We sell toys through gift and hobby shops and want a palm-sized toy quadcopter with propeller guards for beginners flying indoors.
Our handset and USB charging lead already exist; this request covers the craft only.

1. Volume: 200,000 a year.
2. Size: at most 125 mm across in any direction and 30 mm high, ready to fly.
3. Mass: at most 20 g ready to fly.
4. Flight: hover for 4.8 minutes (0.08 h) on one charge.
5. Lift: at half charge, full throttle gives at least 1.25 times the craft's weight.
6. Control: it obeys our 2.4 GHz handset and holds itself level.
7. Charging: our lead contains the charger and gives 4.2 V at 0.24 A through a two-contact plug, 1.25 mm pitch, PicoBlade pattern. A full charge takes at most 45 minutes. Flight current must never pass through the lead.
8. Bumps: flying squarely into a flat wall at 1 m/s must not bring the wall to the blades.
9. Handling: it survives a 50 N push by a hand on its top while it stands on a table.
10. Jams: if a propeller is held still, power to the motors stops within 0.25 s.
11. Repair: a parent can change one guard or one propeller at home with nothing more than a small screwdriver, without opening the body.
12. Orientation: the pilot can tell nose from tail in the air, and whoever fits a propeller can see which one belongs where.

We work with plastic moulders, sheet-metal and machining shops, die casters, printers, converters of tape and film, spring makers, circuit-board assemblers and the usual catalogue suppliers, and we assemble by hand on our own line.

**Design reasoning**

## What the brief turns into

Flight time rules the mass, more than the 20 g limit does. I aim for 17.6 g and allow 5 W in hover. Hover power rises with mass to the power 1.5, so a 20 g craft would need (20/17.6)^1.5 = 1.2 times as much.

The load cases are:

- **Wall:** ½ × 0.0176 kg × (1 m/s)² = 8.8 mJ, all of it into one guard at worst.
- **Hand on top:** 50 N, or 12.5 N at each of four feet. Fingers can reach the canopy; a flat palm lands on the four propeller hubs, 7.9 mm higher, with 12.5 N on each.
- **Fitting a propeller:** I allow 20 N from a thumb, straight down the motor shaft.

## Layout and the options that lose

Four motors stand at the tips of an X, 60 mm apart on the diagonal and 42.4 mm from neighbour to neighbour. With 31 mm propellers, 11.4 mm stays free between the discs.

| Choice | Taken | Alternative | Why it loses |
|---|---|---|---|
| Propeller | 31 mm | 25 mm | Ideal hover power goes as 1/diameter: 5 W becomes 6.2 W, and 0.4 Wh then lasts 3.9 minutes |
| Drive | Direct | Geared | The motor already has the torque; gears add a pinion, a wheel and another shaft at every arm |
| Motor type | Brushed, coreless | Brushless | One transistor drives a brushed motor; brushless needs a three-phase driver for each |
| Frame | Circuit board reaching to the motors | Small board in the waist | The motors would hang loose until the shells close, so the electronics could not be handled as one unit |
| Guard rim | Open bow, 25.2 mm outer radius | Full hoop | Hoops must stay under 21.2 mm radius or neighbours collide; the wall's travel to the blades falls from 9.7 to 5.7 mm |

## Lift, motor and cell

The motor is 6 × 15 mm with a 0.8 mm shaft. It gives 0.6 mN m per ampere and has 1.3 ohms.

- **Full throttle, 3.7 V on its leads:** 45,000 rpm at 0.65 A, so 0.39 mN m against a 0.4 rating.
- **Hover, estimated at 33,000 rpm:** 0.39 × (33/45)² = 0.21 mN m.
- **Full throttle at half charge:** the cell and its protection drop 4 × 0.51 A × 0.25 ohm = 0.5 V, leaving 40,000 rpm. Thrust goes as speed squared: (40/33)² = 1.47. I count on 1.4.

Two sintered bronze bushes guide each shaft. Diagonal pairs turn the same way, so the torques cancel.

The cell needs 5 W × 0.08 h = 0.4 Wh, or 108 mAh at 3.7 V. I take 120 mAh in a 5.5 × 17 × 20 mm pouch. It lies under the board with 0.85 mm free below its middle, and less towards its edges, where the belly curves up.

## Holding a motor upright

Each 6 mm can is pressed into a 5.95 mm hole in the board. Higher up, three crush ribs on a 5.9 mm circle grip it inside a cap on the upper shell. A 0.25 mm gap under the cap's roof takes up the motor's length tolerance.

The thumb's 20 N goes from the floor of the hub's bore into the shaft, the motor's end cap and a moulded ring in the foot. The ring is 4.2 mm outside and 2.4 mm inside: 20 N / 9.3 mm² = 2.1 MPa. Windows in cap and foot let air pass along the can.

## Keeping the wall off the blades

A wall must travel 9.7 mm past first touch to reach the blade tips, so absorbing 8.8 mJ takes a mean force of 0.9 N. I allow a peak of 3.3 N. The bow stands 9.1 mm above the ring that holds it, which gives 30 N mm. A screw 5.5 mm outboard of the motor and a heel 4.8 mm inboard react this with about 2.9 N each.

The struts are upright ovals, 1.35 × 2 mm. Against up-and-down bending they have (2/1.35)² = 2.2 times the section modulus of a round 1.35 mm strut.

## Closing the body

The shells meet 11 mm above the floor. Four 2.6 mm spigots on the upper shell pass through the board into seats in the lower one, so one feature lines up all three. Four 1.2 × 5 mm screws from below clamp the board between the bosses. Each guard's 1.2 × 9 mm screw runs through the upper shell into the lower one and closes the pod's tip as well.

## Pieces, materials, processes

At 200,000 craft a year every plastic piece earns a mould.

| Piece | Material | Process | What it asks of the shape |
|---|---|---|---|
| Upper and lower shell | ABS | Injection moulding | 0.95 mm walls, 1.5° draft; windows, vents and notches lean 3° so the mould halves shut on each other without slides |
| Guard, 4 | PA6 | Injection moulding | Parting follows the struts up to the bow |
| Propeller, 2 of each hand | PP | Injection moulding | Twisted parting; a flat on the hub's nose for the gate |
| Main board | FR4 | Etched, drilled, routed | 0.8 mm thick; straight tail edge for socket and switch |
| Cell foam | Adhesive foam | Die cutting | Flat, rounded corners |

Motors, cell, switch, charge socket, lamps and screws are bought.

## Power, charging and wires

The slide switch is rated at 0.3 A and the motors can draw 3.2 A steadily. The switch therefore works the gate of a transistor that cuts motors and logic together. The charging return runs through the switch's off contact, so the lead cannot feed a craft that is switched on. A shunt in each motor's circuit shows the controller a stall. The four lamps take at most 4 × 5 mA × 3.7 V = 0.07 W, which I count within the 5 W for hover.

Two 0.5 mm leads climb from each motor's end cap inside the foot and lie in a slack wave under the arm. The cell's leads are 0.8 mm. A quarter-wave antenna wire runs along two sides of the cell. No wire crosses a moving joint.

## Assembly and repair

1. Solder the socket and the four lamps on top of the board and the switch below it.
2. Press in the motors to one height and solder their leads.
3. Stick on the foam and cell, then solder the cell's leads with the switch off.
4. Lay the upper shell on its back, press in this chassis, add the lower shell and drive four screws.
5. Turn the craft over, fit each guard with its screw, then push on the propellers.

A propeller is meant to pull off by hand. A guard needs its propeller off and one screw out; the four screws below keep the body shut.

## Check against the brief

| Need | Verdict |
|---|---|
| 1. 200,000 a year | Met: moulded, die-cut, board-house and catalogue pieces |
| 2. Size | Met: 110.4 mm across the guards, 26.3 mm over the hubs |
| 3. Mass | Met on estimate, 17.6 g; to be weighed |
| 4. Hover time | To be tested: 0.444 Wh / 5 W = 5.3 minutes, or 4.8 using 90% of the cell |
| 5. Lift | To be tested: about 1.4 times the weight |
| 6. Control | To be tested: radio and six-axis sensor are on the board; firmware is separate |
| 7. Charging | Plug and current path met. Time to be tested: 120 mAh / 0.24 A = 30 minutes plus the taper |
| 8. Wall at 1 m/s | To be tested: a damp guard pushed at its middle should absorb about 9.6 mJ against 8.8. Nose first, two guards share the bump, each near one end of its bow; that needs its own test |
| 9. 50 N on top | To be tested: about 25 MPa estimated at the corner of the socket hood's slot; ABS yields near 40 |
| 10. Jam | To be tested: firmware is to cut power after 0.2 s |
| 11. Repair | Not shown yet: one screw per guard, none per propeller, but both jobs need the propeller to come off by hand. Its pull-off force is to be tested, and the crush ribs in the hub's bore changed if it is too high |
| 12. Orientation | Met for fitting: orange propellers in front, white behind; dots on clockwise blades and under their feet. In the air the blades blur, so each arm also has a lamp on the board that shines through openings, red in front and blue behind; how well they show is to be tested |

Of these weak spots I accept the third; the first stays open until the wall tests are done, the second calls for a warning and a test, the fourth for a limit in the firmware:

- The wall margin is thin, and a faster bump can reach the blades. If a guard falls short at 1 m/s, its struts must be made thicker.
- Neighbouring guards leave a gap of about 36 mm, where a finger or a chair leg can reach a propeller. Longer bows would still leave the blades open from above and below, and their mass would cost hover time, which has none to spare at 90% of the cell. The box and leaflet therefore warn to keep hands, hair and faces away from turning propellers. Before release a test with a dummy finger at full throttle must show that the blades do not break the skin.
- Blades are 0.7 to 0.8 mm thick over most of their length because our moulder fills PP no thinner there. Thinner ones would lift better.
- Without a limit, starting all four motors from rest can draw 8.5 A for about 30 ms. That is above the cell's 7.2 A burst rating but below the 12 A trip. The firmware therefore holds each motor to 1.7 A, so the four draw 6.8 A at most. It takes a motor for jammed when the current has stayed for 0.2 s at the stall value for the voltage given, so the limit does not hide a held propeller. Before release it is to be measured that the cell stays within 7.2 A, both at take-off and with all four propellers held, and that the power is still cut within 0.25 s when a propeller is held from the start.

design.py (build123d, millimetres) builds the pieces and their assembly, and ends with product, the parts list, where each made piece names the folder of its shop programs. Its other words: bodies: what moves as one, the first standing still; joins: how the copies of a body hold; joints: a tree, each at 0 in the pose drawn; holds_by: the pair that keeps a setting, or hand, or load; stops: copies that meet at the end of a range; cables: drawn only; order: each copy with the way it comes from, and how far; show: about six seconds of the product at work; yearly: how many are made in a year; spec: the ratings, loads, sizes and flows of such a product; drives: what moves each axis; balances: it walks, flies, swims or balances.

FILE: design.py
import functools
import math
from bisect import bisect
from itertools import accumulate

from build123d import *


# Layout. The arms lie along X and Y; the tail, with switch and socket, lies between +X and -Y.
ARM = 30  # centre to motor axis
TAIL = -45  # turns the craft's own frame (X aft, Y to the right) into place
SEAM = 11  # where the shells meet
WALL = 0.95  # near the thinnest that ABS fills
DRAFT = 1.5
SHUT_OFF = 3  # draft of the windows, vents and notches, where the mould's halves shut on each other
LEAD_IN = 0.3

# Skins. Half an arm from the waist to the tip: X and Y on the rim, and the X on the arm's ridge that the section runs to.
RIM = [(9.3, 9.3, 0), (12, 7.1, 4), (15, 5.3, 10.5), (18.5, 4.1, 17), (22, 3.6, 22), (25, 3.9, 25.3), (28, 4.9, 27.7),
       (30, 5.2, 28.7), (32.3, 4.7, 29.4), (34.5, 3.4, 29.9), (36.3, 1.7, 30.3), (37, 0, 30.5)]
TIP = RIM[-1][0]
CANOPY = [(0, 7.4), (4, 7.2), (8, 6.6), (13, 5.4), (17.5, 4.3), (23, 3.5), (27, 3.1), (31, 2.9), (37, 2.8)]  # radius, height over the seam
CANOPY_FULL = [(0, 2.1), (12, 2.15), (24, 2.3), (37, 2.5)]  # ridge X, fullness of the section: 2 an ellipse, 5 nearly square
BELLY = [(0, 7.8), (11, 7.8), (13.5, 7.4), (17, 5.3), (20, 4.4), (23, 5.8), (25.6, 9.8), (28.5, 12.8), (31, 13.3), (37, 13.3)]  # radius, depth under the seam
BELLY_FULL = [(0, 4), (4, 3.9), (12, 3), (20, 2.5), (37, 2.6)]

# Motor: coreless, 6 x 15, shaft 0.8
MOTOR_D, MOTOR_L, MOTOR_TOP = 6, 15, 17.1
MOTOR_FOOT = MOTOR_TOP - MOTOR_L
SHAFT_D, SHAFT_OUT, SHAFT_PLAY = 0.8, 5, 0.04
CAN_WALL, TUBE_D, TUBE_L, NOSE_H = 0.25, 2, 11.5, 0.4
BUSH_D, BUSH_L = 1.5, 1.2
MAGNET_D, MAGNET_L = 4.2, 10
CUP_D, CUP_WALL, CUP_TOP, PLATE_T = 5.2, 0.35, 1, 0.7
COMMUTATOR_D, BRUSH_T, END_CAP_H, END_PLUG_H = 1.5, 0.12, 0.7, 1.4

# Screws: pan head, cross recess, thread-forming, 1.2 mm. A guard's screw passes through the upper shell and closes the pod.
SCREW_D, SCREW_HEAD_D, SCREW_HEAD_H = 1.2, 2.3, 1
SHELL_SCREW_L, GUARD_SCREW_L = 5, 9
PILOT_D, CLEAR_D, TIP_ROOM = 0.95, 1.4, 0.55
SHELL_SCREW_AT, SHELL_SCREW_SEAT = 17.5, 8.6
SPIGOT_D, SPIGOT_HOLE, SPIGOT_END = 2.6, 2.8, 9.7  # passes through the board and dowels the shells together
SPIGOT_SEAT_D, SPIGOT_ROOM = 2.7, 0.2  # its seat in the lower shell
GUARD_SCREW_AT = 5.5  # outboard of the motor

# Main board
BOARD_T = 0.8
BOARD_TOP = SEAM + BOARD_T
BOARD_ARC_AT, BOARD_ARC_R, BOARD_RING_D = 22.5, 20.2, 7.8
BOARD_TAIL = 12.45  # the straight rear edge that carries socket and switch
BOARD_MOTOR_HOLE = 5.95  # drilled; the can is pressed in
LEAD_PAD_AT, LEAD_PAD_SIDE, LEAD_HOLE = 21.3, 1.05, 0.6  # motor leads
LEAD_BEND, LEAD_CREST, LEAD_BEARING = 1.5, 10.6, 142  # their slack lies in a wave under the arm
CELL_PADS, CELL_HOLE = [(9.8, 5.4), (11.5, 6.9)], 0.9  # plus and minus
ANTENNA_PAD = (-10.7, -5.2)
LAMP_L, LAMP_W, LAMP_H = 1.6, 0.8, 0.6  # 0603 size, one under each arm's openings

# Upper shell
CAP_D, CAP_TOP, CAP_EDGE, CAP_BORE, CAP_HOLE = 8, 18.3, 0.9, 6.1, 2.4
CAP_WINDOWS = [(0, 98), (138, 34), (-138, 34)]  # bearing from outboard, width in degrees
CAP_WINDOW_FLARE = 0.25  # how far they open out at the board
CAP_ROOF, CAP_ROOF_D = CAP_TOP - WALL, 6.3  # the windows notch the cap's rim as far as this disc
GRIP_BEARINGS = (60, 180, -60)  # on the cap's three legs: ribs grip the motor inside them, and the guard's ribs outside
CAP_RIB_D, CAP_GRIP, CAP_RIB_FROM = 0.7, 5.9, 13.2  # crush ribs, and the circle on their crests
POST_D, POST_HOLE, POST_TOP = 2.85, 1.3, 14.6  # under the guard's lug
BOSS_D = 3.6
TIP_BOSS_AT, TIP_BOSS_D, TIP_PILOT_L = ARM + GUARD_SCREW_AT + 0.1, 2.8, 4.5  # in both shells, round the guard's screw
INSIDE_R = 0.3
LIGHT_AT, LIGHT_D, LIGHT_Z = 23, 1, 14  # the openings have their sizes at this height
SIDE_LIGHT = [(22.4, 2), (24.6, 1.1), (24.6, 2.85)]  # corners of the opening on each side of it
HOOD_FRONT, HOOD_REAR = 6, 13.4
HOOD = [(4.7, 14.9), (3.6, 15.2), (2.9, 16.4)]  # half width and height at the eave, the step and the roof
NOTCH_W, NOTCH_TOP, NOTCH_R = 5.4, 15.45, 0.5
SLOT_FROM, SLOT_W, SLOT_MOUTH = 11.2, 3.2, 4.6
RING_ROOM, TAIL_ROOM_W = 0.2, 11  # round and over the board's rings and tail
WING_ROOM = 0.3  # round and over the socket's wings

# Lower shell
FOOT_FLOOR, MOTOR_SEAT_D, MOTOR_SEAT_W = 1.4, 4.2, 0.9  # a ring on the floor backs the motor's end cap
SOLE_MARK_D, SOLE_MARK_DEPTH = 1.6, 0.4  # a dot under each clockwise motor
WINDOW_TOP = 7
SIDE_WINDOW = [(-1.1, 2.6), (2.1, 2.2), (2.1, 7), (-1.1, 7)]  # in plan, from the motor axis
NOSE_WINDOW = [(2.7, 1.25), (8, 1.25), (8, 6), (4.5, 4.65), (2.7, 1.95)]
RECESS_D = 3  # for the screw head and a PH00 driver
FLANK_VENT_AT, FLANK_VENT_L, FLANK_VENT_FROM, FLANK_VENT_TOP = 3.3, 2.8, 11, 8.2
BELLY_HOLE_D, BELLY_SLOT_R, BELLY_SLOT_W, BELLY_SLOT_ARC = 4.5, 5.8, 2, 46
LEVER_NOTCH_W, LEVER_NOTCH_H = 4.6, 1.6

# Guard
RING_D, RING_W, RING_H, RING_Z = 9.6, 0.9, 1.25, 15.6  # on its centre line
RING_RIB_D, RING_GRIP = 1, 7.86  # three ribs are a push fit on the cap; the circle on their crests
KEY_W, KEY_FROM, KEY_PLAY = 0.9, 3.4, 0.15  # a key beside each jamb of the cap's outboard window
LUG_D, LUG_TOP, WEB_T, WEB_REACH = 3.2, 16.4, 1.5, 6.2
HEEL_ARC, HEEL_T, HEEL_Z = 26, 0.75, 14.35  # over the arm, inboard
STRUT_W, STRUT_H, STRUT_ANGLE, STRUT_BEND, STRUT_RISE = 1.35, 2, 37, 5.5, 65  # an upright oval that runs out round at the bow
STRUT_INSET, STRUT_DROP = 0.7, 0.45  # its top, from the bow's centre line
BOW_R, BOW_Z, BOW_W, BOW_T, BOW_TILT = 24.2, 24.7, 2.2, 1, 30
BOW_FULL, BALL_ANGLE, BALL_D = 41, 50.5, 1.85  # degrees to which the bow keeps its section; the ball at its end
BOW_END = [(BOW_FULL, BOW_W, BOW_T), (44, 2, 1), (46.5, 1.6, 1), (49.2, 0.85, 0.8)]  # degrees, width, thickness
PIP_ANGLE, PIP_D, PIP_OUT = 46, 0.8, 0.65  # on the outer edge, near each end

# Propeller
PROP_D = 31
HUB_D, HUB_FOOT, HUB_H, BLADE_Z = 3.1, 18.9, 7.4, 4.3
HUB_BORE, HUB_BORE_L = 0.9, MOTOR_TOP + SHAFT_OUT - HUB_FOOT  # the shaft's end seats on its floor
HUB_RIBS, HUB_RIB_D, HUB_GRIP = 4, 0.3, 0.72  # crush ribs, and the circle on their crests
GATE_D = 0.7  # the flat on the hub's nose, where the melt enters
BLADE = [(0.6, 2.3, 24, 0.8), (2.5, 2.9, 24, 0.8), (5, 3.9, 23, 0.75), (7.5, 4.7, 22, 0.75), (10, 5, 20, 0.75), (12.5, 4.9, 18, 0.7),
         (14.2, 4.5, 17, 0.7), (15.1, 3.4, 16, 0.6), (PROP_D / 2, 1.8, 16, 0.4)]  # radius, chord, angle, thickness; as thin as PP is moulded here
SECTION = [(0, 0), (0.02, 0.46), (0.07, 0.8), (0.16, 0.98), (0.3, 1), (0.48, 1), (0.66, 0.97), (0.83, 0.74), (1, 0)]  # shares of chord and thickness
CAMBER, TRAILING_T = 0.06, 0.2  # rise of the mean line, as a share of the chord; the trailing edge's land
BLADE_MARK_AT, BLADE_MARK_D, BLADE_MARK_H = 3.2, 0.9, 0.45  # a dot under each clockwise blade, from its chord line
ROTORS = {"rear right": 81, "front right": -10, "front left": 93, "rear left": -1}

# Cell, foam, switch and socket, in the craft's frame
CELL_T, CELL_W, CELL_L, CELL_TAPE_L, CELL_AT = 5.5, 17, 20, 3.8, -0.5
FOAM_W, FOAM_L, FOAM_T, FOAM_CORNER = 12, 13, 0.5, 1
CELL_MID = SEAM - FOAM_T - CELL_T / 2
SWITCH_AT, SWITCH_L, SWITCH_W, SWITCH_H, SWITCH_TRAVEL = 10.2, 6.7, 2.6, 1.4, 1.5  # PCM12 pattern, its body
SWITCH_PINS = (2.25, -0.75, -2.25)  # Y of the terminals 1 (charge), 2 (common) and 3 (on) as it hangs under the board
PEG_PITCH, PEG_D, PEG_H, PEG_HOLE = 3, 0.75, 0.5, 0.9  # its two locating pegs
LEVER_W, LEVER_T, LEVER_END = 1.6, 1, SWITCH_AT + SWITCH_W / 2 + 2.5
SOCKET_MOUTH, SOCKET_W, SOCKET_L, SOCKET_H, SOCKET_WALL = 12.7, 4.25, 4.2, 3.4, 0.5
SOCKET_PITCH, SOCKET_PIN, SOCKET_KEYWAY = 1.25, 0.32, 1.6  # two-pin 1.25 mm wire-to-board header, PicoBlade 53261-0271 pattern
WING_SPAN, WING_L, WING_H, WING_BACK = 7.65, 2.8, 2, 0.4  # its wings with the solder nails, and how far they lie behind the mouth

UP = (Align.CENTER, Align.CENTER, Align.MIN)
DOWN = (Align.CENTER, Align.CENTER, Align.MAX)
SLOPE = math.tan(math.radians(DRAFT))


def polar(radius, degrees):
    return radius * math.cos(math.radians(degrees)), radius * math.sin(math.radians(degrees))


def read(table, x):
    """The value at x on a fair curve through the table's rows, level at both ends and without overshoot."""
    rates = [(b[1] - a[1]) / (b[0] - a[0]) for a, b in zip(table, table[1:])]
    slopes = [0, *(2 * p * q / (p + q) if p * q > 0 else 0 for p, q in zip(rates, rates[1:])), 0]
    k = min(max(bisect([row[0] for row in table], x) - 1, 0), len(rates) - 1)
    (x0, a), (x1, b) = table[k : k + 2]
    t = (x - x0) / (x1 - x0)
    return a + (b - a) * t * t * (3 - 2 * t) + (x1 - x0) * t * (1 - t) * ((1 - t) * slopes[k] - t * slopes[k + 1])


def skin_section(row, crown, fullness, way, count=18):
    """Points at even steps from the rim over the shoulder to the ridge; way is 1 above the seam and -1 below."""
    rim, ridge = Vector(row.X, row.Y), Vector(row.Z, 0)
    power, lean, fine = 2 / read(fullness, ridge.X), SLOPE * read(crown, rim.length) / (rim - ridge).length, []
    for k in range(201):
        turn = math.pi / 4 * (1 - math.cos(math.pi * k / 200))
        out, rise = round(math.cos(turn), 12) ** power, math.sin(turn) ** power
        spot = ridge + (rim - ridge) * out * (1 - lean * rise)
        fine.append(spot + Vector(0, 0, SEAM + way * rise * read(crown, spot.length)))
    run = [0, *accumulate((b - a).length for a, b in zip(fine, fine[1:]))]
    spots = [(bisect(run, s := run[-1] * k / count) - 1, s) for k in range(1, count)]
    return [fine[0], *(fine[i] + (fine[i + 1] - fine[i]) * ((s - run[i]) / (run[i + 1] - run[i])) for i, s in spots), fine[-1]]


def inset(net, wall, way):
    """The sections of half an arm, moved in by the wall. Their borders stay on the seam and on the planes of symmetry."""
    last, top, rows = len(net) - 1, len(net[0]) - 1, []
    for i, row in enumerate(net):
        before = net[i - 1] if i else [Vector(p.Y, p.X, p.Z) for p in net[1]]
        after = net[i + 1] if i < last else [Vector(p.X, -p.Y, p.Z) for p in net[-2]]
        rows.append([])
        for j, p in enumerate(row):
            along, across = after[j] - before[j], row[min(j + 1, top)] - row[max(j - 1, 0)]
            if j == top:
                along, across = (Vector(1, 0, 0) if i in (0, last) else along), Vector(0, -1, 0)
            inward = along.cross(across) * way
            rows[-1].append(p + Vector(inward.X, inward.Y, inward.Z if j else 0).normalized() * wall)
    return rows


def skin(crown, fullness, way, wall=0, stations=56):
    """The X-shaped body on one side of the seam: half an arm is lofted through its sections, mirrored and patterned.
    With a wall, the room inside it."""
    rim = Edge.make_spline([Vector(row) for row in RIM], [Vector(1, -1, 0.5).normalized(), Vector(0, -1, 0.1).normalized()], scale=False)
    net = [skin_section(rim @ (k / stations), crown, fullness, way) for k in range(stations + 1)]
    half = Face.make_surface_from_array_of_points(inset(net, wall, way) if wall else net, tol=0.01, min_deg=3, max_deg=3)
    faces = [side.rotate(Axis.Z, 90 * k) for k in range(4) for side in (half, half.mirror(Plane.XZ))]
    base = Face(Wire([face.edges().sort_by(lambda edge: abs(edge.center().Z - SEAM))[0] for face in faces]))
    return Solid(Shell([*faces, base])).fix()


def drafted(corners, z0, z1, draft=DRAFT):
    """A prism on these corners that narrows from z0 to z1 by the draft."""
    with BuildPart(mode=Mode.PRIVATE) as prism:
        with BuildSketch(Plane.XY.offset(z0)):
            Polygon(*corners, align=None)
        extrude(amount=abs(z1 - z0), dir=(0, 0, z1 - z0), taper=draft)
    return prism.part


def oblong(x0, x1, width, end_width=None):
    """Corners of a strip along X."""
    return [(x0, -width / 2), (x1, -(end_width or width) / 2), (x1, (end_width or width) / 2), (x0, width / 2)]


def both_sides(corners):
    return corners, [(x, -y) for x, y in reversed(corners)]


def motor_cap():
    with BuildPart() as cap:
        with Locations((0, 0, BOARD_TOP)):
            Cone(CAP_D / 2 + 0.05, CAP_D / 2 - 0.1, CAP_TOP - BOARD_TOP, align=UP)
        fillet(cap.edges().group_by(Axis.Z)[-1], CAP_EDGE)
    return cap.part


def socket_hood():
    with BuildPart() as hood:
        side = [(HOOD[0][0] + (HOOD[0][1] - SEAM) * SLOPE, SEAM), *HOOD]
        with BuildSketch(Plane.YZ.offset(HOOD_FRONT)) as gable:
            Polygon(*side, *((-y, z) for y, z in reversed(side)), align=None)
            fillet([corner for corner in gable.vertices() if corner.Y > SEAM + 1], 0.6)
        extrude(amount=HOOD_REAR + 1 - HOOD_FRONT)
        split(bisect_by=Plane((HOOD_REAR, 0, SEAM), z_dir=(-1, 0, -SLOPE)))
    return hood.part


def cap_rib():
    """A crush rib in the motor's bore at bearing 0, with its lead-in at the lower end."""
    with BuildPart() as rib:
        with Locations(((CAP_GRIP + CAP_RIB_D) / 2, 0, CAP_RIB_FROM + 3 * LEAD_IN)):
            Cylinder(CAP_RIB_D / 2, CAP_ROOF - CAP_RIB_FROM, align=UP)
            Cone(CAP_RIB_D / 8, CAP_RIB_D / 2, 3 * LEAD_IN, align=DOWN)
    return rib.part


def cap_room():
    """The motor's bore in its cap, the hole for its nose and the three windows, which open downward for the core."""
    with BuildPart() as windows:
        for bearing, width in CAP_WINDOWS:
            with BuildSketch(Plane.XY.offset(BOARD_TOP)):
                Polygon((0, 0), *(polar(CAP_D, bearing + side * width / 2) for side in (-1, 1)), align=None)
                offset(amount=CAP_WINDOW_FLARE, kind=Kind.INTERSECTION)
                Circle(CAP_D / 2 + CAP_WINDOW_FLARE, mode=Mode.INTERSECT)
                Circle(CAP_BORE / 2 - 0.45, mode=Mode.SUBTRACT)
            extrude(amount=CAP_TOP + 0.3 - BOARD_TOP, taper=SHUT_OFF)
        with Locations((0, 0, CAP_ROOF)):
            Cone(CAP_ROOF_D / 2, CAP_ROOF_D / 2 + 2 * SLOPE, 2, align=UP, mode=Mode.SUBTRACT)
    with BuildPart() as room:
        with BuildSketch(Plane.XZ) as bore:
            Polygon((0, SEAM), (CAP_BORE / 2 + 0.1, SEAM), (CAP_BORE / 2, CAP_ROOF), (CAP_HOLE / 2 + 0.05, CAP_ROOF),
                    (CAP_HOLE / 2, CAP_TOP + 0.5), (0, CAP_TOP + 0.5), align=None)
            fillet(bore.vertices().sort_by(Axis.X)[-2], INSIDE_R)
        revolve()
        with Locations((0, 0, SEAM)):
            Cone(BOARD_RING_D / 2 + RING_ROOM + 0.02, BOARD_RING_D / 2 + RING_ROOM - 0.05, BOARD_T + RING_ROOM, align=UP)
        add(windows.part)
    return room.part


def light_pins():
    """The three openings over an arm's lamp."""
    root = SEAM + 0.5
    with BuildPart() as pins:
        with BuildSketch(Plane.XY.offset(root)) as plan:
            for corners in both_sides(SIDE_LIGHT):
                Polygon(*corners, align=None)
            fillet(plan.vertices(), 0.4)
            with Locations((LIGHT_AT, 0)):
                Circle(LIGHT_D / 2)
            offset(amount=(LIGHT_Z - root) * math.tan(math.radians(SHUT_OFF)))
        extrude(amount=POST_TOP - SEAM, taper=SHUT_OFF)
    return pins.part


def screw_boss():
    """Its shoulder bears on the board, and its spigot passes through into the lower shell."""
    with BuildPart() as boss:
        with BuildSketch(Plane.XZ) as profile:
            Polygon((0, SPIGOT_END), (SPIGOT_D / 2 - 0.03, SPIGOT_END), (SPIGOT_D / 2, BOARD_TOP), (BOSS_D / 2, BOARD_TOP),
                    (BOSS_D / 2 + 5 * SLOPE, BOARD_TOP + 5), (0, BOARD_TOP + 5), align=None)
            chamfer(profile.vertices().group_by(Axis.Y)[0].sort_by(Axis.X)[-1], LEAD_IN / 2)
        revolve()
    return boss.part


@functools.cache
def upper_outside():
    """Canopy, arms and pods, with the motor caps, the guards' posts, the spigots' ends and the hood over the socket."""
    canopy, cap, hood = skin(CANOPY, CANOPY_FULL, 1), motor_cap(), socket_hood()
    spigot = split(screw_boss(), Plane.XY.offset(SEAM), Keep.BOTTOM)
    with BuildPart() as body:
        add(canopy)
        with PolarLocations(SHELL_SCREW_AT, 4):
            add(spigot)
        with PolarLocations(ARM, 4):
            add(cap)
        with PolarLocations(ARM + GUARD_SCREW_AT, 4), Locations((0, 0, POST_TOP)):
            Cone(POST_D / 2 + 0.04, POST_D / 2, POST_TOP - BOARD_TOP, align=DOWN)
            Cylinder(POST_HOLE / 2, POST_TOP - SEAM, align=DOWN, mode=Mode.SUBTRACT)
            Cone(POST_HOLE / 2, POST_HOLE / 2 + LEAD_IN / 2, LEAD_IN, align=DOWN, mode=Mode.SUBTRACT)
        add(hood, rotation=(0, 0, TAIL))
    return body.part


@functools.cache
def upper_room():
    """All that the core forms in the upper shell: the room, the motor bores, the openings and the notch, less the bosses and ribs."""
    hollow, boss, bore, rib, lights = skin(CANOPY, CANOPY_FULL, 1, WALL), screw_boss(), cap_room(), cap_rib(), light_pins()
    notch = drafted(oblong(SOCKET_MOUTH - SOCKET_L - 0.5, HOOD_REAR + 1, NOTCH_W), SEAM, NOTCH_TOP, SHUT_OFF)
    notch = fillet(notch.edges().group_by(Axis.Z)[-1], NOTCH_R)
    slot = drafted(oblong(SLOT_FROM, HOOD_REAR + 0.3, SLOT_W, SLOT_MOUTH), NOTCH_TOP - NOTCH_R, CAP_TOP, SHUT_OFF)
    wing_end = SOCKET_MOUTH - WING_BACK + WING_ROOM
    wings = drafted(oblong(wing_end - WING_L - 2 * WING_ROOM, wing_end, WING_SPAN + 2 * WING_ROOM), SEAM, BOARD_TOP + WING_H + WING_ROOM)
    tail = drafted(oblong(SWITCH_AT, BOARD_TAIL + RING_ROOM, TAIL_ROOM_W), SEAM, BOARD_TOP + RING_ROOM)
    with BuildPart() as room:
        add(hollow)
        with PolarLocations(SHELL_SCREW_AT, 4):
            add(boss, mode=Mode.SUBTRACT)
            with Locations((0, 0, SPIGOT_END)):
                Cylinder(PILOT_D / 2, SHELL_SCREW_SEAT + SHELL_SCREW_L + TIP_ROOM - SPIGOT_END, align=UP)
                Cone(PILOT_D / 2 + LEAD_IN / 2, PILOT_D / 2 - LEAD_IN / 2, LEAD_IN, align=UP)
        with PolarLocations(TIP_BOSS_AT, 4), Locations((0, 0, SEAM)):  # roots of the guards' posts
            Cone(TIP_BOSS_D / 2, TIP_BOSS_D / 2 + 4 * SLOPE, 4, align=UP, mode=Mode.SUBTRACT)
        with PolarLocations(ARM, 4):
            add(bore)
            add([rib.rotate(Axis.Z, bearing) for bearing in GRIP_BEARINGS], mode=Mode.SUBTRACT)
        with PolarLocations(0, 4):
            add(lights)
        add([notch, slot, wings, tail], rotation=(0, 0, TAIL))
    return room.part


def make_upper_shell():
    outside, room = upper_outside(), upper_room()
    with BuildPart() as shell:
        add(outside)
        add(room, mode=Mode.SUBTRACT)
    return shell.part


@functools.cache
def lower_outside():
    """Belly, arms and feet, cut level at the floor."""
    with BuildPart() as body:
        add(skin(BELLY, BELLY_FULL, -1))
        split(bisect_by=Plane.XY)
    return body.part


@functools.cache
def lower_room():
    """All that the core forms in the lower shell: the room and the lever's notch, less the screw bosses and the motors' seats."""
    notch = drafted(oblong(SWITCH_AT, LEVER_END, LEVER_NOTCH_W), SEAM, SEAM - LEVER_NOTCH_H, SHUT_OFF)
    with BuildPart() as room:
        add(skin(BELLY, BELLY_FULL, -1, WALL))
        split(bisect_by=Plane.XY.offset(FOOT_FLOOR))
        with BuildSketch(Plane.XY.offset(FOOT_FLOOR)), PolarLocations(ARM, 4):  # seats of the motors
            Circle(MOTOR_SEAT_D / 2)
            Circle(MOTOR_SEAT_D / 2 - MOTOR_SEAT_W, mode=Mode.SUBTRACT)
        extrude(amount=MOTOR_FOOT - FOOT_FLOOR, mode=Mode.SUBTRACT)
        with PolarLocations(SHELL_SCREW_AT, 4), Locations((0, 0, SEAM)):  # bosses that carry the board
            Cone(RECESS_D / 2 + WALL + 8 * SLOPE, RECESS_D / 2 + WALL, 8, align=DOWN, mode=Mode.SUBTRACT)
            Cylinder(SPIGOT_SEAT_D / 2, SEAM - SPIGOT_END + SPIGOT_ROOM, align=DOWN)
            Cone(SPIGOT_SEAT_D / 2, SPIGOT_SEAT_D / 2 + LEAD_IN, LEAD_IN, align=DOWN)
        with PolarLocations(TIP_BOSS_AT, 4), Locations((0, 0, SEAM)):  # bosses for the guards' screws
            Cone(TIP_BOSS_D / 2 + SEAM * SLOPE / 2, TIP_BOSS_D / 2, SEAM, align=DOWN, mode=Mode.SUBTRACT)
        with PolarLocations(ARM + GUARD_SCREW_AT, 4), Locations((0, 0, SEAM)):
            Cylinder(PILOT_D / 2, TIP_PILOT_L, align=DOWN)
            Cone(PILOT_D / 2 - LEAD_IN / 2, PILOT_D / 2 + LEAD_IN / 2, LEAD_IN, align=DOWN)
        add(notch, rotation=(0, 0, TAIL))
    return room.part


@functools.cache
def lower_openings():
    """All that the cavity forms in the lower shell: windows in the feet, screw recesses, vents and marks."""
    windows = [drafted(corners, -1, WINDOW_TOP, SHUT_OFF) for corners in (*both_sides(SIDE_WINDOW), *both_sides(NOSE_WINDOW))]
    vent = drafted(oblong(FLANK_VENT_FROM, FLANK_VENT_FROM + 4, FLANK_VENT_L), 3, FLANK_VENT_TOP, SHUT_OFF)
    slots = [Edge.make_circle(BELLY_SLOT_R, start_angle=TAIL + 90 * k - BELLY_SLOT_ARC / 2, end_angle=TAIL + 90 * k + BELLY_SLOT_ARC / 2) for k in range(4)]
    with BuildPart() as recess:
        with BuildSketch(Plane.XZ) as profile:
            Polygon((0, 0), (RECESS_D / 2 + SHELL_SCREW_SEAT * SLOPE, 0), (RECESS_D / 2, SHELL_SCREW_SEAT),
                    (CLEAR_D / 2, SHELL_SCREW_SEAT), (CLEAR_D / 2, SPIGOT_END - SPIGOT_ROOM), (0, SPIGOT_END - SPIGOT_ROOM), align=None)
            fillet(profile.vertices().sort_by(Axis.X)[-2], INSIDE_R)
        revolve()
    with BuildPart() as openings:
        with PolarLocations(ARM, 4):
            add(windows)
        with PolarLocations(SHELL_SCREW_AT, 4):
            add(recess.part)
        with PolarLocations(0, 2, TAIL + 90), GridLocations(0, 2 * FLANK_VENT_AT, 1, 2):
            add(vent)
        with PolarLocations(ARM, 2):
            Cone(SOLE_MARK_D / 2, SOLE_MARK_D / 2 - SOLE_MARK_DEPTH / 2, SOLE_MARK_DEPTH, align=UP)
        with BuildSketch(Plane.XY.offset(2.5)):  # vents under the cell
            Circle(BELLY_HOLE_D / 2)
            for arc in slots:
                SlotArc(arc, BELLY_SLOT_W)
        extrude(amount=2.5, taper=SHUT_OFF)
    return openings.part


def make_lower_shell():
    outside, room, openings = lower_outside(), lower_room(), lower_openings()
    with BuildPart() as shell:
        add(outside)
        add(room, mode=Mode.SUBTRACT)
        add(openings, mode=Mode.SUBTRACT)
    return shell.part


def upright(degrees):
    """The plane through the Z axis at that bearing: its X is the radius, its Y the height."""
    return Plane((0, 0, 0), x_dir=polar(1, degrees), z_dir=polar(1, degrees - 90))


def strut_line():
    """Radius and height of a strut's root, of the corner that its bend rounds, and of its top at the bow's inner edge."""
    top = (BOW_R - STRUT_INSET, BOW_Z - STRUT_DROP)
    return (RING_D / 2 - 0.2, RING_Z), (top[0] - (top[1] - RING_Z) / math.tan(math.radians(STRUT_RISE)), RING_Z), top


def guard_strut():
    """A strut at bearing 0: level under the blades, then bent up and tapered to the bow."""
    with BuildPart() as strut:
        with BuildLine(Plane.XZ) as line:
            FilletPolyline(*strut_line(), radius=STRUT_BEND)
        level, bend, rise = line.edges().sort_by(Axis.X)
        root, top = (Plane(line.wire() @ end, x_dir=(0, 1, 0), z_dir=line.wire() % end) for end in (0, 1))
        with BuildSketch(root):
            Ellipse(STRUT_W / 2, STRUT_H / 2)
        sweep(path=Wire([level, bend]))
        with BuildSketch(top.offset(-rise.length)):
            Ellipse(STRUT_W / 2, STRUT_H / 2)
        with BuildSketch(top):
            Circle(STRUT_W / 2)
        loft()
        with Locations(top):
            Sphere(STRUT_W / 2, arc_size1=0, align=UP)
    return strut.part


def guard_bow():
    """An oval band, its outer edge raised, that tapers past a pip to a neck and a ball at each end."""
    with BuildPart() as end:
        for angle, width, thick in BOW_END:
            with BuildSketch(upright(angle)), Locations((BOW_R, BOW_Z)):
                Ellipse(width / 2, thick / 2, rotation=BOW_TILT)
        loft()
        with Locations((*polar(BOW_R, BALL_ANGLE), BOW_Z)):
            Sphere(BALL_D / 2, rotation=(0, 0, BALL_ANGLE + 90))
        with Locations(upright(PIP_ANGLE)), Locations((BOW_R, BOW_Z)), Locations(polar(PIP_OUT, BOW_TILT / 2)):
            Sphere(PIP_D / 2)
    with BuildPart() as bow:
        with BuildSketch(upright(-BOW_FULL)), Locations((BOW_R, BOW_Z)):
            Ellipse(BOW_W / 2, BOW_T / 2, rotation=BOW_TILT)
        revolve(revolution_arc=2 * BOW_FULL)
        add([end.part, end.part.mirror(Plane.XZ)])
    return bow.part


def make_guard():
    strut, bow = guard_strut(), guard_bow()
    with BuildPart() as guard:
        with BuildSketch(Plane.XZ), Locations((RING_D / 2, RING_Z)):  # ring round the motor cap
            Ellipse(RING_W / 2, RING_H / 2)
        revolve()
        with BuildSketch(Plane.XY.offset(POST_TOP)):  # lug
            with Locations((GUARD_SCREW_AT, 0)):
                Circle(LUG_D / 2)
            Circle((RING_D - RING_W) / 2 - 0.1, mode=Mode.SUBTRACT)
        extrude(amount=LUG_TOP - POST_TOP)
        with BuildSketch(Plane.XY.offset(RING_Z)):  # web from the lug to the struts
            Polygon((0, 0), polar(WEB_REACH, -STRUT_ANGLE), (GUARD_SCREW_AT + LUG_D / 2 - 0.3, 0), polar(WEB_REACH, STRUT_ANGLE), align=None)
            Circle(RING_D / 2 - 0.1, mode=Mode.SUBTRACT)
        extrude(amount=WEB_T / 2, both=True)
        with BuildSketch(Plane.XY.offset(RING_Z)):  # ribs that centre it on the cap, and keys that clock it
            with Locations(*(polar((RING_GRIP + RING_RIB_D) / 2, bearing) for bearing in GRIP_BEARINGS)):
                Circle(RING_RIB_D / 2)
            for side in (1, -1):
                with Locations(Rot(0, 0, side * CAP_WINDOWS[0][1] / 2)), Locations(((KEY_FROM + RING_D / 2) / 2, -side * (KEY_W / 2 + KEY_PLAY))):
                    RectangleRounded(RING_D / 2 - KEY_FROM, KEY_W, LEAD_IN)
        extrude(amount=RING_W / 2, both=True)
        with BuildSketch(Plane.XY.offset(HEEL_Z)):  # heel
            SlotArc(Edge.make_circle(RING_D / 2, start_angle=180 - HEEL_ARC / 2, end_angle=180 + HEEL_ARC / 2), HEEL_T)
        extrude(amount=RING_Z - HEEL_Z)
        with PolarLocations(0, 2, -STRUT_ANGLE, 2 * STRUT_ANGLE, endpoint=True):
            add(strut)
        add(bow)
        with Locations((GUARD_SCREW_AT, 0, LUG_TOP)):
            CounterSinkHole(CLEAR_D / 2, CLEAR_D / 2 + LEAD_IN / 3, counter_sink_angle=60)
    return guard.part


def blade_plane(radius, angle):
    """The plane of a blade's section: its X runs along the chord to the leading edge."""
    return Plane((radius, 0, BLADE_Z), x_dir=(0, *polar(1, angle)), z_dir=(1, 0, 0))


def mean_line(chord, share):
    """The point of a section's arched mean line at that share of the chord behind the leading edge."""
    return Vector(chord * (0.5 - share), chord * CAMBER * (4 * share * (1 - share) - 0.5))


def aerofoil(chord, thick):
    """Points from the trailing edge over the back, round the nose and under the face."""
    halves = [(share, max(full * thick, share * TRAILING_T) / 2) for share, full in SECTION]
    back, face = ([mean_line(chord, share) + Vector(0, side * half) for share, half in halves] for side in (1, -1))
    return back[::-1] + face[1:]


def make_propeller_ccw():
    with BuildPart() as blade:
        for radius, chord, angle, thick in BLADE:
            points = aerofoil(chord, thick)
            with BuildSketch(blade_plane(radius, angle)):
                with BuildLine():
                    add(Edge.make_spline(points, parameters=list(range(len(points)))))
                    Line(points[-1], points[0])
                make_face()
        loft()
    with BuildPart() as propeller:
        with BuildSketch(Plane.YZ):  # hub with its domed nose
            with BuildLine():
                flank = Polyline((GATE_D / 2, HUB_H), (0, HUB_H), (0, 0), (HUB_D / 2 - 0.08, 0), (HUB_D / 2, BLADE_Z))
                Spline(flank @ 1, (HUB_D / 2 - 0.25, HUB_H - 1.1), flank @ 0, tangents=((-0.02, 1), (-1, 0.3)))
            make_face()
        revolve()
        with PolarLocations(0, 2):
            add(blade.part)
        with BuildSketch():
            Circle(HUB_BORE / 2)
            with PolarLocations((HUB_GRIP + HUB_RIB_D) / 2, HUB_RIBS):
                Circle(HUB_RIB_D / 2, mode=Mode.SUBTRACT)
        extrude(amount=HUB_BORE_L, mode=Mode.SUBTRACT)
        Cone(HUB_BORE / 2 + 0.15, HUB_GRIP / 2 - 0.05, 1.5 * LEAD_IN, align=UP, mode=Mode.SUBTRACT)
    return propeller.part


def make_propeller_cw():
    other_hand = make_propeller_ccw()
    with BuildPart() as propeller:
        add(mirror(other_hand, Plane.XZ, mode=Mode.PRIVATE))
        with PolarLocations(BLADE_MARK_AT, 2), Locations((0, 0, BLADE_Z + 0.1)):
            Cone(BLADE_MARK_D / 2 - 0.1, BLADE_MARK_D / 2, BLADE_MARK_H + 0.1, align=DOWN)
    return propeller.part


def board_outline():
    """The board in the craft's frame: four concave sides, a straight tail, and a ring for each motor."""
    with BuildSketch() as outline:
        Circle(ARM)
        with PolarLocations(BOARD_ARC_AT * math.sqrt(2), 4):
            Circle(BOARD_ARC_R, mode=Mode.SUBTRACT)
        Rectangle(BOARD_TAIL, BOARD_ARC_R, align=(Align.MIN, Align.CENTER))
        with PolarLocations(ARM, 4, -TAIL):
            Circle(BOARD_RING_D / 2)
        fillet([corner for corner in outline.vertices() if SHELL_SCREW_AT < Vector(corner).length < ARM], 1)
        with PolarLocations(ARM, 4, -TAIL):
            Circle(BOARD_MOTOR_HOLE / 2, mode=Mode.SUBTRACT)
    return outline.sketch


def make_main_board():
    outline = board_outline()
    with BuildPart() as board:
        extrude(outline, BOARD_T)
        with PolarLocations(SHELL_SCREW_AT, 4, -TAIL):
            Hole(SPIGOT_HOLE / 2)
        with PolarLocations(LEAD_PAD_AT, 4, -TAIL), GridLocations(0, 2 * LEAD_PAD_SIDE, 1, 2):
            Hole(LEAD_HOLE / 2)
        with Locations(*CELL_PADS):
            Hole(CELL_HOLE / 2)
        with Locations(ANTENNA_PAD):
            Hole(LEAD_HOLE / 2)
        with Locations((SWITCH_AT, 0)), GridLocations(0, PEG_PITCH, 1, 2):
            Hole(PEG_HOLE / 2)
    return board.part


def make_cell_foam():
    with BuildPart() as foam:
        with BuildSketch():
            RectangleRounded(FOAM_W, FOAM_L, FOAM_CORNER)
        extrude(amount=FOAM_T)
    return foam.part


# The motor's parts have their origin on its front face.
def make_motor_can():
    with BuildPart() as can:
        Cylinder(MOTOR_D / 2, MOTOR_L - END_CAP_H, align=DOWN)
        fillet(can.edges().group_by(Axis.Z)[-1], 0.4)
        with Locations((0, 0, -CAN_WALL)):
            Cylinder(MOTOR_D / 2 - CAN_WALL, MOTOR_L, align=DOWN, mode=Mode.SUBTRACT)
        with Locations((0, 0, NOSE_H)):  # tube that carries the magnet and the bearings
            Cylinder(TUBE_D / 2, TUBE_L + NOSE_H, align=DOWN)
            Hole(BUSH_D / 2)
    return can.part


def make_motor_magnet():
    with BuildPart() as magnet:
        with Locations((0, 0, -TUBE_L)):
            Cylinder(MAGNET_D / 2, MAGNET_L, align=UP)
        Hole(TUBE_D / 2, MOTOR_L)
    return magnet.part


def make_motor_bearing():
    with BuildPart() as bush:
        Cylinder(BUSH_D / 2, BUSH_L, align=UP)
        Hole((SHAFT_D + SHAFT_PLAY) / 2)
    return bush.part


def make_motor_end_cap():
    with BuildPart() as cap:
        with Locations((0, 0, -MOTOR_L)):
            Cylinder(MOTOR_D / 2, END_CAP_H, align=UP)
            Cylinder(MOTOR_D / 2 - CAN_WALL, END_CAP_H + END_PLUG_H, align=UP)
        with Locations((0, 0, END_CAP_H - MOTOR_L)):
            Cylinder(MAGNET_D / 2, END_PLUG_H, align=UP, mode=Mode.SUBTRACT)
            with Locations((0, 0, END_PLUG_H / 2)), PolarLocations((COMMUTATOR_D + BRUSH_T) / 2 + 0.01, 2), Locations((0, 0.8)):
                Box(BRUSH_T, MAGNET_D - 1.4, END_PLUG_H / 2)  # brushes
    return cap.part


def make_motor_shaft():
    with BuildPart() as shaft:
        with Locations((0, 0, SHAFT_OUT)):
            Cylinder(SHAFT_D / 2, SHAFT_OUT + MOTOR_L - END_CAP_H - SHAFT_PLAY, align=DOWN)
        chamfer(shaft.edges().filter_by(GeomType.CIRCLE), 0.1)
    return shaft.part


def make_motor_winding():
    """The copper cup on its commutator plate, with the commutator under it."""
    plate, foot = -TUBE_L - 0.3, END_CAP_H - MOTOR_L + 0.25
    with BuildPart() as winding:
        with BuildSketch(Plane.XZ):
            Polygon((SHAFT_D / 2, foot), (COMMUTATOR_D / 2, foot), (COMMUTATOR_D / 2, plate - PLATE_T), (CUP_D / 2, plate - PLATE_T),
                    (CUP_D / 2, -CUP_TOP), (CUP_D / 2 - CUP_WALL, -CUP_TOP), (CUP_D / 2 - CUP_WALL, plate), (BUSH_D / 2 - 0.1, plate),
                    (BUSH_D / 2 - 0.1, -TUBE_L - SHAFT_PLAY), (SHAFT_D / 2, -TUBE_L - SHAFT_PLAY), align=None)
        revolve()
    return winding.part


def screw(length):
    with BuildPart() as body:
        with BuildSketch(Plane.XZ) as profile:
            Polygon((0, -length), (0.1, -length), (SCREW_D / 2, 0.8 * SCREW_D - length), (SCREW_D / 2, 0), (SCREW_HEAD_D / 2, 0),
                    (SCREW_HEAD_D / 2, SCREW_HEAD_H), (0, SCREW_HEAD_H), align=None)
            fillet(profile.vertices().group_by(Axis.X)[-1].sort_by(Axis.Y)[-1], 0.5)
        revolve()
        for bearing in (0, 90):  # cross recess
            with BuildSketch(upright(bearing)), Locations((0, SCREW_HEAD_H)):
                Polygon((-0.8, 0), (-0.25, -0.7), (0.25, -0.7), (0.8, 0), align=None)
            extrude(amount=0.18, both=True, mode=Mode.SUBTRACT)
    return body.part


def make_shell_screw():
    return screw(SHELL_SCREW_L)


def make_guard_screw():
    return screw(GUARD_SCREW_L)


def make_cell_pouch():
    with BuildPart() as pouch:
        with Locations((0, -CELL_TAPE_L / 2)):
            Box(CELL_W, CELL_L - CELL_TAPE_L, CELL_T)
        fillet(pouch.edges(), 1.5)
    return pouch.part


def make_cell_head():
    """Tabs and protection board under polyimide tape."""
    with BuildPart() as head:
        with Locations((0, (CELL_L - CELL_TAPE_L) / 2)):
            Box(CELL_W - 1, CELL_TAPE_L, CELL_T - 1.4)
        fillet(head.faces().sort_by(Axis.Y)[-1].edges(), 0.6)
    return head.part


def make_switch_body():
    with BuildPart() as body:
        Box(SWITCH_W, SWITCH_L, SWITCH_H, align=DOWN)
        with Locations((SWITCH_W / 2, 0, -SWITCH_H / 2)):
            Box(SWITCH_W + 1, LEVER_W + SWITCH_TRAVEL + 0.04, LEVER_T + 0.06, mode=Mode.SUBTRACT)
        with GridLocations(SWITCH_W - 0.5, SWITCH_L + 0.5, 2, 2):  # frame tabs
            Box(0.5, 0.5, 0.15, align=DOWN)
        with Locations(*((-SWITCH_W / 2 - 0.4, y) for y in SWITCH_PINS)):
            Box(0.8, 0.4, 0.15, align=DOWN)
        with GridLocations(0, PEG_PITCH, 1, 2):
            Cylinder(PEG_D / 2, PEG_H, align=UP)
    return body.part


def make_switch_lever():
    with BuildPart() as lever:
        with Locations((-0.45, 0, -SWITCH_H / 2)):
            Box(LEVER_END - SWITCH_AT + 0.45, LEVER_W, LEVER_T, align=(Align.MIN, Align.CENTER, Align.CENTER))
        fillet(lever.faces().sort_by(Axis.X)[-1].edges(), 0.3)
    return lever.part


def lamp():
    """It lies across its arm, with its origin on the board."""
    with BuildPart() as body:
        Box(LAMP_W, LAMP_L, LAMP_H, align=UP)
    return body.part


def make_front_lamp():
    return lamp()


def make_rear_lamp():
    return lamp()


def make_charge_socket():
    """Its origin is on the board, under the middle of its mouth."""
    with BuildPart() as socket:
        Box(SOCKET_L, SOCKET_W, SOCKET_H, align=(Align.MAX, Align.CENTER, Align.MIN))
        with Locations((0, 0, SOCKET_WALL)):
            Box(2 * (SOCKET_L - 1), SOCKET_W - 2 * SOCKET_WALL, SOCKET_H - 2 * SOCKET_WALL, align=UP, mode=Mode.SUBTRACT)
            Box(2 * SOCKET_KEYWAY, SLOT_W - 0.4, SOCKET_H, align=UP, mode=Mode.SUBTRACT)  # keyway for the plug
        with GridLocations(0, SOCKET_PITCH, 1, 2):
            with Locations((-SOCKET_L / 2 - 0.2, 0, SOCKET_H / 2)):
                Box(SOCKET_L - 1, SOCKET_PIN, SOCKET_PIN)
            with Locations((-SOCKET_L - 0.5, 0)):
                Box(1, SOCKET_PIN, 0.2, align=UP)
        with Locations((-WING_BACK - WING_L / 2, 0)), GridLocations(0, (WING_SPAN + SOCKET_W) / 2, 1, 2):
            Box(WING_L, (WING_SPAN - SOCKET_W) / 2, WING_H, align=UP)
    return socket.part

if __name__ == "__main__":
    craft = Rot(0, 0, TAIL)
    pods = [Rot(0, 0, 90 * k) * Pos(ARM, 0, 0) for k in range(4)]
    motors = [pod * Pos(0, 0, MOTOR_TOP) for pod in pods]
    hubs = [Pos(*polar(ARM, 90 * k), HUB_FOOT) * Rot(0, 0, angle) for k, angle in enumerate(ROTORS.values())]
    guard, ccw, cw = make_guard(), make_propeller_ccw(), make_propeller_cw()
    shell_screw, guard_screw = make_shell_screw(), make_guard_screw()
    can, magnet, bearing = make_motor_can(), make_motor_magnet(), make_motor_bearing()
    end_cap, shaft, winding = make_motor_end_cap(), make_motor_shaft(), make_motor_winding()
    front_lamp, rear_lamp = make_front_lamp(), make_rear_lamp()
    assembly = Compound(children=[
        Location() * make_lower_shell(),  # Lower shell-1
        Location() * make_upper_shell(),  # Upper shell-1
        craft * Pos(0, 0, SEAM) * make_main_board(),  # Main board-1
        craft * Pos(SOCKET_MOUTH, 0, BOARD_TOP) * make_charge_socket(),  # Charge socket-1
        *[Rot(0, 0, 90 * k) * Pos(LIGHT_AT, 0, BOARD_TOP) * front_lamp for k in (1, 2)],  # Front lamp
        *[Rot(0, 0, 90 * k) * Pos(LIGHT_AT, 0, BOARD_TOP) * rear_lamp for k in (0, 3)],  # Rear lamp
        craft * Pos(SWITCH_AT, 0, SEAM) * make_switch_body(),  # Power switch-1
        craft * Pos(SWITCH_AT, SWITCH_TRAVEL / 2, SEAM) * make_switch_lever(),  # Switch lever-1
        craft * Pos(CELL_AT, -CELL_TAPE_L / 2, SEAM - FOAM_T) * make_cell_foam(),  # Cell foam-1
        craft * Pos(CELL_AT, 0, CELL_MID) * make_cell_pouch(),  # Cell-1
        craft * Pos(CELL_AT, 0, CELL_MID) * make_cell_head(),  # Cell head-1
        *[motor * can for motor in motors],  # Motor can
        *[motor * magnet for motor in motors],  # Motor magnet
        *[motor * Pos(0, 0, z) * bearing for motor in motors for z in (NOSE_H - BUSH_L, -TUBE_L)],  # Motor bearing
        *[motor * end_cap for motor in motors],  # Motor end cap
        *[motor * shaft for motor in motors],  # Motor shaft
        *[motor * winding for motor in motors],  # Motor winding
        *[Pos(*polar(SHELL_SCREW_AT, 90 * k), SHELL_SCREW_SEAT) * Rot(180, 0, 0) * shell_screw for k in range(4)],  # Shell screw
        *[pod * guard for pod in pods],  # Guard
        *[pod * Pos(GUARD_SCREW_AT, 0, LUG_TOP) * Rot(0, 0, 30) * guard_screw for pod in pods],  # Guard screw
        hubs[0] * cw,  # White propeller CW-1
        hubs[1] * ccw,  # Orange propeller CCW-1
        hubs[2] * cw,  # Orange propeller CW-1
        hubs[3] * ccw,  # White propeller CCW-1
    ])


def turned(degrees, x, y, z):
    return list(Vector(x, y, z).rotate(Axis.Z, degrees))


def wire(d, finish, degrees, *points):
    """A lead on the frame through (place, direction) pairs, given in an arm's or the craft's frame."""
    return {"d": d, "finish": finish, "through": [["frame", turned(degrees, *at), turned(degrees, *way)] for at, way in points]}


def motor_lead(k, side, finish):
    """From the end cap up beside the can, then in a slack wave to its pad under the arm."""
    up, level = Vector(0, 0, 1), LEAD_CREST - LEAD_BEND
    flank, pad = Vector(ARM, 0, level) + polar(MOTOR_D / 2 + 0.4, side * LEAD_BEARING), Vector(LEAD_PAD_AT, side * LEAD_PAD_SIDE, level)
    step = (pad - flank) / 4
    return wire(0.5, finish, 90 * k, ((ARM - MOTOR_D / 2, side * 0.4, MOTOR_FOOT + END_CAP_H / 2), (-0.5, side * 0.2, 1)), (flank, up),
                (flank + step + up * LEAD_BEND, step), (flank + 2 * step, -up), (pad - step - up * LEAD_BEND, step), (pad, up), ((pad.X, pad.Y, SEAM), up))


def cell_lead(pad, finish):
    return wire(0.8, finish, TAIL, ((CELL_AT + CELL_W / 2 - 0.5, pad[1] + 1.9, CELL_MID - 0.4), (1, -0.6, 0.1)), ((*pad, SEAM), (0, 0, 1)))


def antenna():
    """A quarter-wave wire: down from its pad, along the cell's front and round its taped end."""
    (x, y), z, flank, bend = ANTENNA_PAD, SEAM - 1.9, CELL_L / 2 + 0.6, 2.5
    return wire(0.5, "white plastic", TAIL, ((x, y, SEAM), (0, 0, -1)), ((x, y + SEAM - z, z), (0, 1, 0)), ((x, flank - bend, z), (0, 1, 0)),
                ((x + bend, flank, z), (1, 0, 0)), ((CELL_W / 2 - 3.5, flank, z), (1, 0, 0)))


def four(name):
    return [f"{name}-{k + 1}" for k in range(4)]


def motor_parts(n):
    return [f"Motor {part}-{n}" for part in ("can", "magnet", "end cap", "shaft", "winding")] + [f"Motor bearing-{2 * n - k}" for k in (1, 0)]


MOTOR = "coreless motor 6 x 15, shaft 0.8, 3.7 V, 0.8 A, 59000 rpm unloaded"
CELL = "lithium polymer pouch cell 551720, 3.7 V, 120 mAh, 30 C steady, 60 C in bursts, 2 C charge, with leads and a protection board that trips at 12 A"
SWITCH = "slide switch SPDT, PCM12 pattern, surface mount with two pegs, 6.7 x 2.6, 1.5 mm travel, right angle, with the long lever of 2.5 mm, 6 V 0.3 A"
SOCKET = "two-pin header, 1.25 mm pitch, PicoBlade 53261-0271 pattern, right angle, surface mount, 1 A"
LAMPS = ["Front lamp-1", "Front lamp-2", "Rear lamp-1", "Rear lamp-2"]
PROPELLERS = ["White propeller CW-1", "Orange propeller CCW-1", "Orange propeller CW-1", "White propeller CCW-1"]
HANDS = [-1, 1, -1, 1]  # seen from above; 1 is anticlockwise
LEAD_COLOURS = {-1: ("red plastic", "blue plastic"), 1: ("white plastic", "black plastic")}  # plus, minus
FROM_ABOVE, FROM_BELOW = [0, 0, 1], [0, 0, -1]

product = {
    "name": "Nano quadcopter with propeller guards",
    "yearly": 200000,
    "pieces": {
        "Lower shell": {"folder": "lower_shell", "material": "ABS", "finish": "white plastic"},
        "Upper shell": {"folder": "upper_shell", "material": "ABS", "finish": "#f2482a plastic"},
        "Guard": {"folder": "guard", "material": "PA6", "finish": "black plastic"},
        "White propeller CW": {"folder": "propeller_cw", "material": "PP", "finish": "white plastic"},
        "Orange propeller CW": {"folder": "propeller_cw", "material": "PP", "finish": "#ffa028 plastic"},
        "White propeller CCW": {"folder": "propeller_ccw", "material": "PP", "finish": "white plastic"},
        "Orange propeller CCW": {"folder": "propeller_ccw", "material": "PP", "finish": "#ffa028 plastic"},
        "Main board": {"folder": "main_board", "material": "FR4", "finish": "#15527a plastic"},  # the finish is solder mask
        "Cell foam": {"folder": "cell_foam", "material": "foam", "finish": "black foam"},
        "Motor can": {"bought": MOTOR, "material": "steel, nickel plated", "finish": "nickel", "grams": 0.62},
        "Motor magnet": {"bought": MOTOR, "material": "NdFeB magnet", "finish": "steel", "grams": 0.62},
        "Motor bearing": {"bought": MOTOR, "material": "sintered bronze", "finish": "brass", "grams": 0.01},
        "Motor end cap": {"bought": MOTOR, "material": "PBT, bronze brushes", "finish": "#c4bcb8 plastic", "grams": 0.06},
        "Motor shaft": {"bought": MOTOR, "material": "stainless steel", "finish": "steel", "grams": 0.08},
        "Motor winding": {"bought": MOTOR, "material": "copper", "finish": "copper", "grams": 0.29},
        "Cell": {"bought": CELL, "material": "foil pouch, lithium polymer", "finish": "silver foil", "grams": 3},
        "Cell head": {"bought": CELL, "material": "circuit board under polyimide tape", "finish": "#d9a514 plastic", "grams": 0.3},
        "Power switch": {"bought": SWITCH, "material": "steel", "finish": "nickel", "grams": 0.05},
        "Switch lever": {"bought": SWITCH, "material": "acetal (POM)", "finish": "#cdbb92 plastic", "grams": 0.01},
        "Charge socket": {"bought": SOCKET, "material": "PA6", "finish": "#d8c7a8 plastic", "grams": 0.07},
        "Front lamp": {"bought": "light-emitting diode, red, 0603, surface mount", "material": "epoxy", "finish": "red plastic", "grams": 0.002},
        "Rear lamp": {"bought": "light-emitting diode, blue, 0603, surface mount", "material": "epoxy", "finish": "blue plastic", "grams": 0.002},
        "Shell screw": {"bought": f"TAPPING {SCREW_D}x{SHELL_SCREW_L}", "finish": "nickel"},
        "Guard screw": {"bought": f"TAPPING {SCREW_D}x{GUARD_SCREW_L}", "finish": "nickel"},
    },
    "bodies": {
        "frame": ["Lower shell-1"],
        **{f"{name} rotor": [f"Motor shaft-{k + 1}", f"Motor winding-{k + 1}", PROPELLERS[k]] for k, name in enumerate(ROTORS)},
        "lever": ["Switch lever-1"],
    },
    "joins": [
        ["Charge socket-1", "Main board-1", "solder"],
        *[[name, "Main board-1", "solder"] for name in LAMPS],
        ["Power switch-1", "Main board-1", "solder"],
        ["Cell foam-1", "Main board-1", "glue"],  # this join and the next are the foam tape's own adhesive
        ["Cell-1", "Cell foam-1", "glue"],
        *[[can, seat, "press"] for can in four("Motor can") for seat in ("Main board-1", "Upper shell-1")],
        *[[propeller, shaft, "press"] for propeller, shaft in zip(PROPELLERS, four("Motor shaft"))],
    ],
    "joints": [
        *[{"name": name, "type": "hinge", "on": "frame", "moves": f"{name} rotor", "at": turned(90 * k, ARM, 0, MOTOR_TOP), "axis": [0, 0, 1]}
          for k, name in enumerate(ROTORS)],
        {"name": "power", "type": "slide", "on": "frame", "moves": "lever", "at": turned(TAIL, SWITCH_AT, 0, SEAM - SWITCH_H / 2),
         "axis": turned(TAIL, 0, -1, 0), "range": [0, SWITCH_TRAVEL], "holds_by": ["Switch lever-1", "Power switch-1"]},
    ],
    "stops": [{"joint": "power", "at": at, "between": ["Switch lever-1", "Power switch-1"]} for at in (0, SWITCH_TRAVEL)],
    # Direct drive: 0.6 mN m an ampere, 1.3 ohms, 45000 rpm at 0.65 A with 3.7 V on its leads. The cell and its protection add up to 0.25 ohms:
    # at half charge full throttle is 40000 rpm and lifts about 1.4 times the weight, on a full cell 44000 rpm and 1.7 times. It hovers at 33000 rpm.
    # Each can is pressed into its ring of the board and into the ribs of its cap, and stands on the seat in its foot.
    "drives": [{"joint": name, "by": [f"Motor can-{k + 1}", f"Motor shaft-{k + 1}"], "rated": 0.0004, "peak": 0.001, "speed": 270000}
               for k, name in enumerate(ROTORS)],
    "balances": True,
    # Rails
    #   CHARGE  4.2 V, 0.24 A, from the USB charging lead, which holds the charger and its lamp and is no part of this design. It passes the
    #         socket J1 and the 0.35 A resettable fuse F1 to the cell, and returns through the slide switch SW1 only while that is off.
    #   VBAT  3.7 V from the cell, by its red and black leads to BT1: 3.6 A steadily, 7.2 A in bursts. A throttle punch from 25000 rpm takes 5.3 A,
    #         and all four motors from rest 6.8 A, as the controller holds each to 1.7 A (a full cell of 0.15 ohms would give 8.5 A). The protection board trips at 12 A, on a short circuit only.
    #   VSW   3.7 V, up to 3.3 A steadily, through the high-side MOSFET Q5 (35 A). SW1 works Q5's gate, and so cuts motors and logic.
    #   +3V0  3.0 V, 40 mA, from the regulator U4, for the controller U1, the gyro and accelerometer U2 and the radio U3.
    # Motors, up to 0.8 A each in flight and 1.7 A stalled, by the controller's limit, between VSW and a low-side MOSFET (5.7 A) with its freewheel diode and shunt; two 0.5 mm leads each
    #   rear right M1, Q1, red and blue; front right M2, Q2, white and black; front left M3, Q3, red and blue; rear left M4, Q4, white and black
    # Lamps, at most 5 mA each, on VSW through a resistor each: D5 and D6 in front, red; D7 and D8 behind, blue
    # Sensors: U2 on I2C, the cell's voltage on a divider, and each motor's current on its shunt, R9 to R12: a jammed one gives up to 0.08 V,
    #   and the controller stops all four when one has drawn the stall current for the voltage given for 0.2 s. The radio's antenna is a quarter-wave wire on J2. No brakes, encoders or fans.
    # The firmware, which is no part of this design, is loaded through the test pads TP1 to TP4.
    "cables": [
        *[motor_lead(k, side, finish) for k, hand in enumerate(HANDS) for side, finish in zip((1, -1), LEAD_COLOURS[hand])],
        *[cell_lead(pad, finish) for pad, finish in zip(CELL_PADS, ("red plastic", "black plastic"))],
        antenna(),
    ],
    "order": [
        {"group": "chassis", "steps": [
            {"put": ["Main board-1"]},
            {"put": ["Charge socket-1", *LAMPS], "from": FROM_ABOVE, "travel": 10},
            {"put": ["Power switch-1", "Switch lever-1"], "from": FROM_BELOW, "travel": 10},
            *[{"put": motor_parts(n), "from": FROM_BELOW, "travel": 20} for n in (1, 2, 3, 4)],  # pressed into their rings to one height
            {"put": ["Cell foam-1"], "from": FROM_BELOW, "travel": 15},
            {"put": ["Cell-1", "Cell head-1"], "from": FROM_BELOW, "travel": 15},
        ]},
        {"put": ["Upper shell-1"]},  # it lies on its back until the shell screws are in
        {"put": ["@chassis"], "from": FROM_BELOW, "travel": 15},
        {"put": ["Lower shell-1"], "from": FROM_BELOW, "travel": 15},
        {"put": four("Shell screw"), "from": FROM_BELOW, "travel": 18},
        *[{"put": [copy], "from": FROM_ABOVE, "travel": 15} for pair in zip(four("Guard"), four("Guard screw")) for copy in pair],
        {"put": PROPELLERS, "from": FROM_ABOVE, "travel": 10},
    ],
    "show": [
        {"move": {"power": SWITCH_TRAVEL}, "seconds": 0.7},
        {"light": True, "seconds": 0.5},
        {"move": {name: hand * 720 for name, hand in zip(ROTORS, HANDS)}, "seconds": 1.5},
        {"move": {name: hand * 4320 for name, hand in zip(ROTORS, HANDS)}, "seconds": 3.3, "steady": True},
    ],
    "spec": {
        "grams": 17.6,
        "volts": 3.7,
        "watts": 5,  # hovering
        "run_hours": 0.08,
        "loads": [  # estimates, at places in each piece's own axes
            {"on": "Upper shell-1", "newtons": 50, "way": [0, 0, -1], "at": [0, 0, SEAM + CANOPY[0][1]]},  # a hand on the canopy
            {"on": PROPELLERS[0], "newtons": 0.1, "way": [0, 0, 1]},  # full thrust
            {"on": "Motor shaft-1", "newtons": 20, "way": [0, 0, -1]},  # a thumb on the hub, which passes it straight to the shaft
            {"on": "Guard-1", "newtons": 3.3, "way": [-1, 0, 0], "at": [BOW_R, 0, BOW_Z]},  # a bump into a wall at 1 m/s
        ],
    },
}
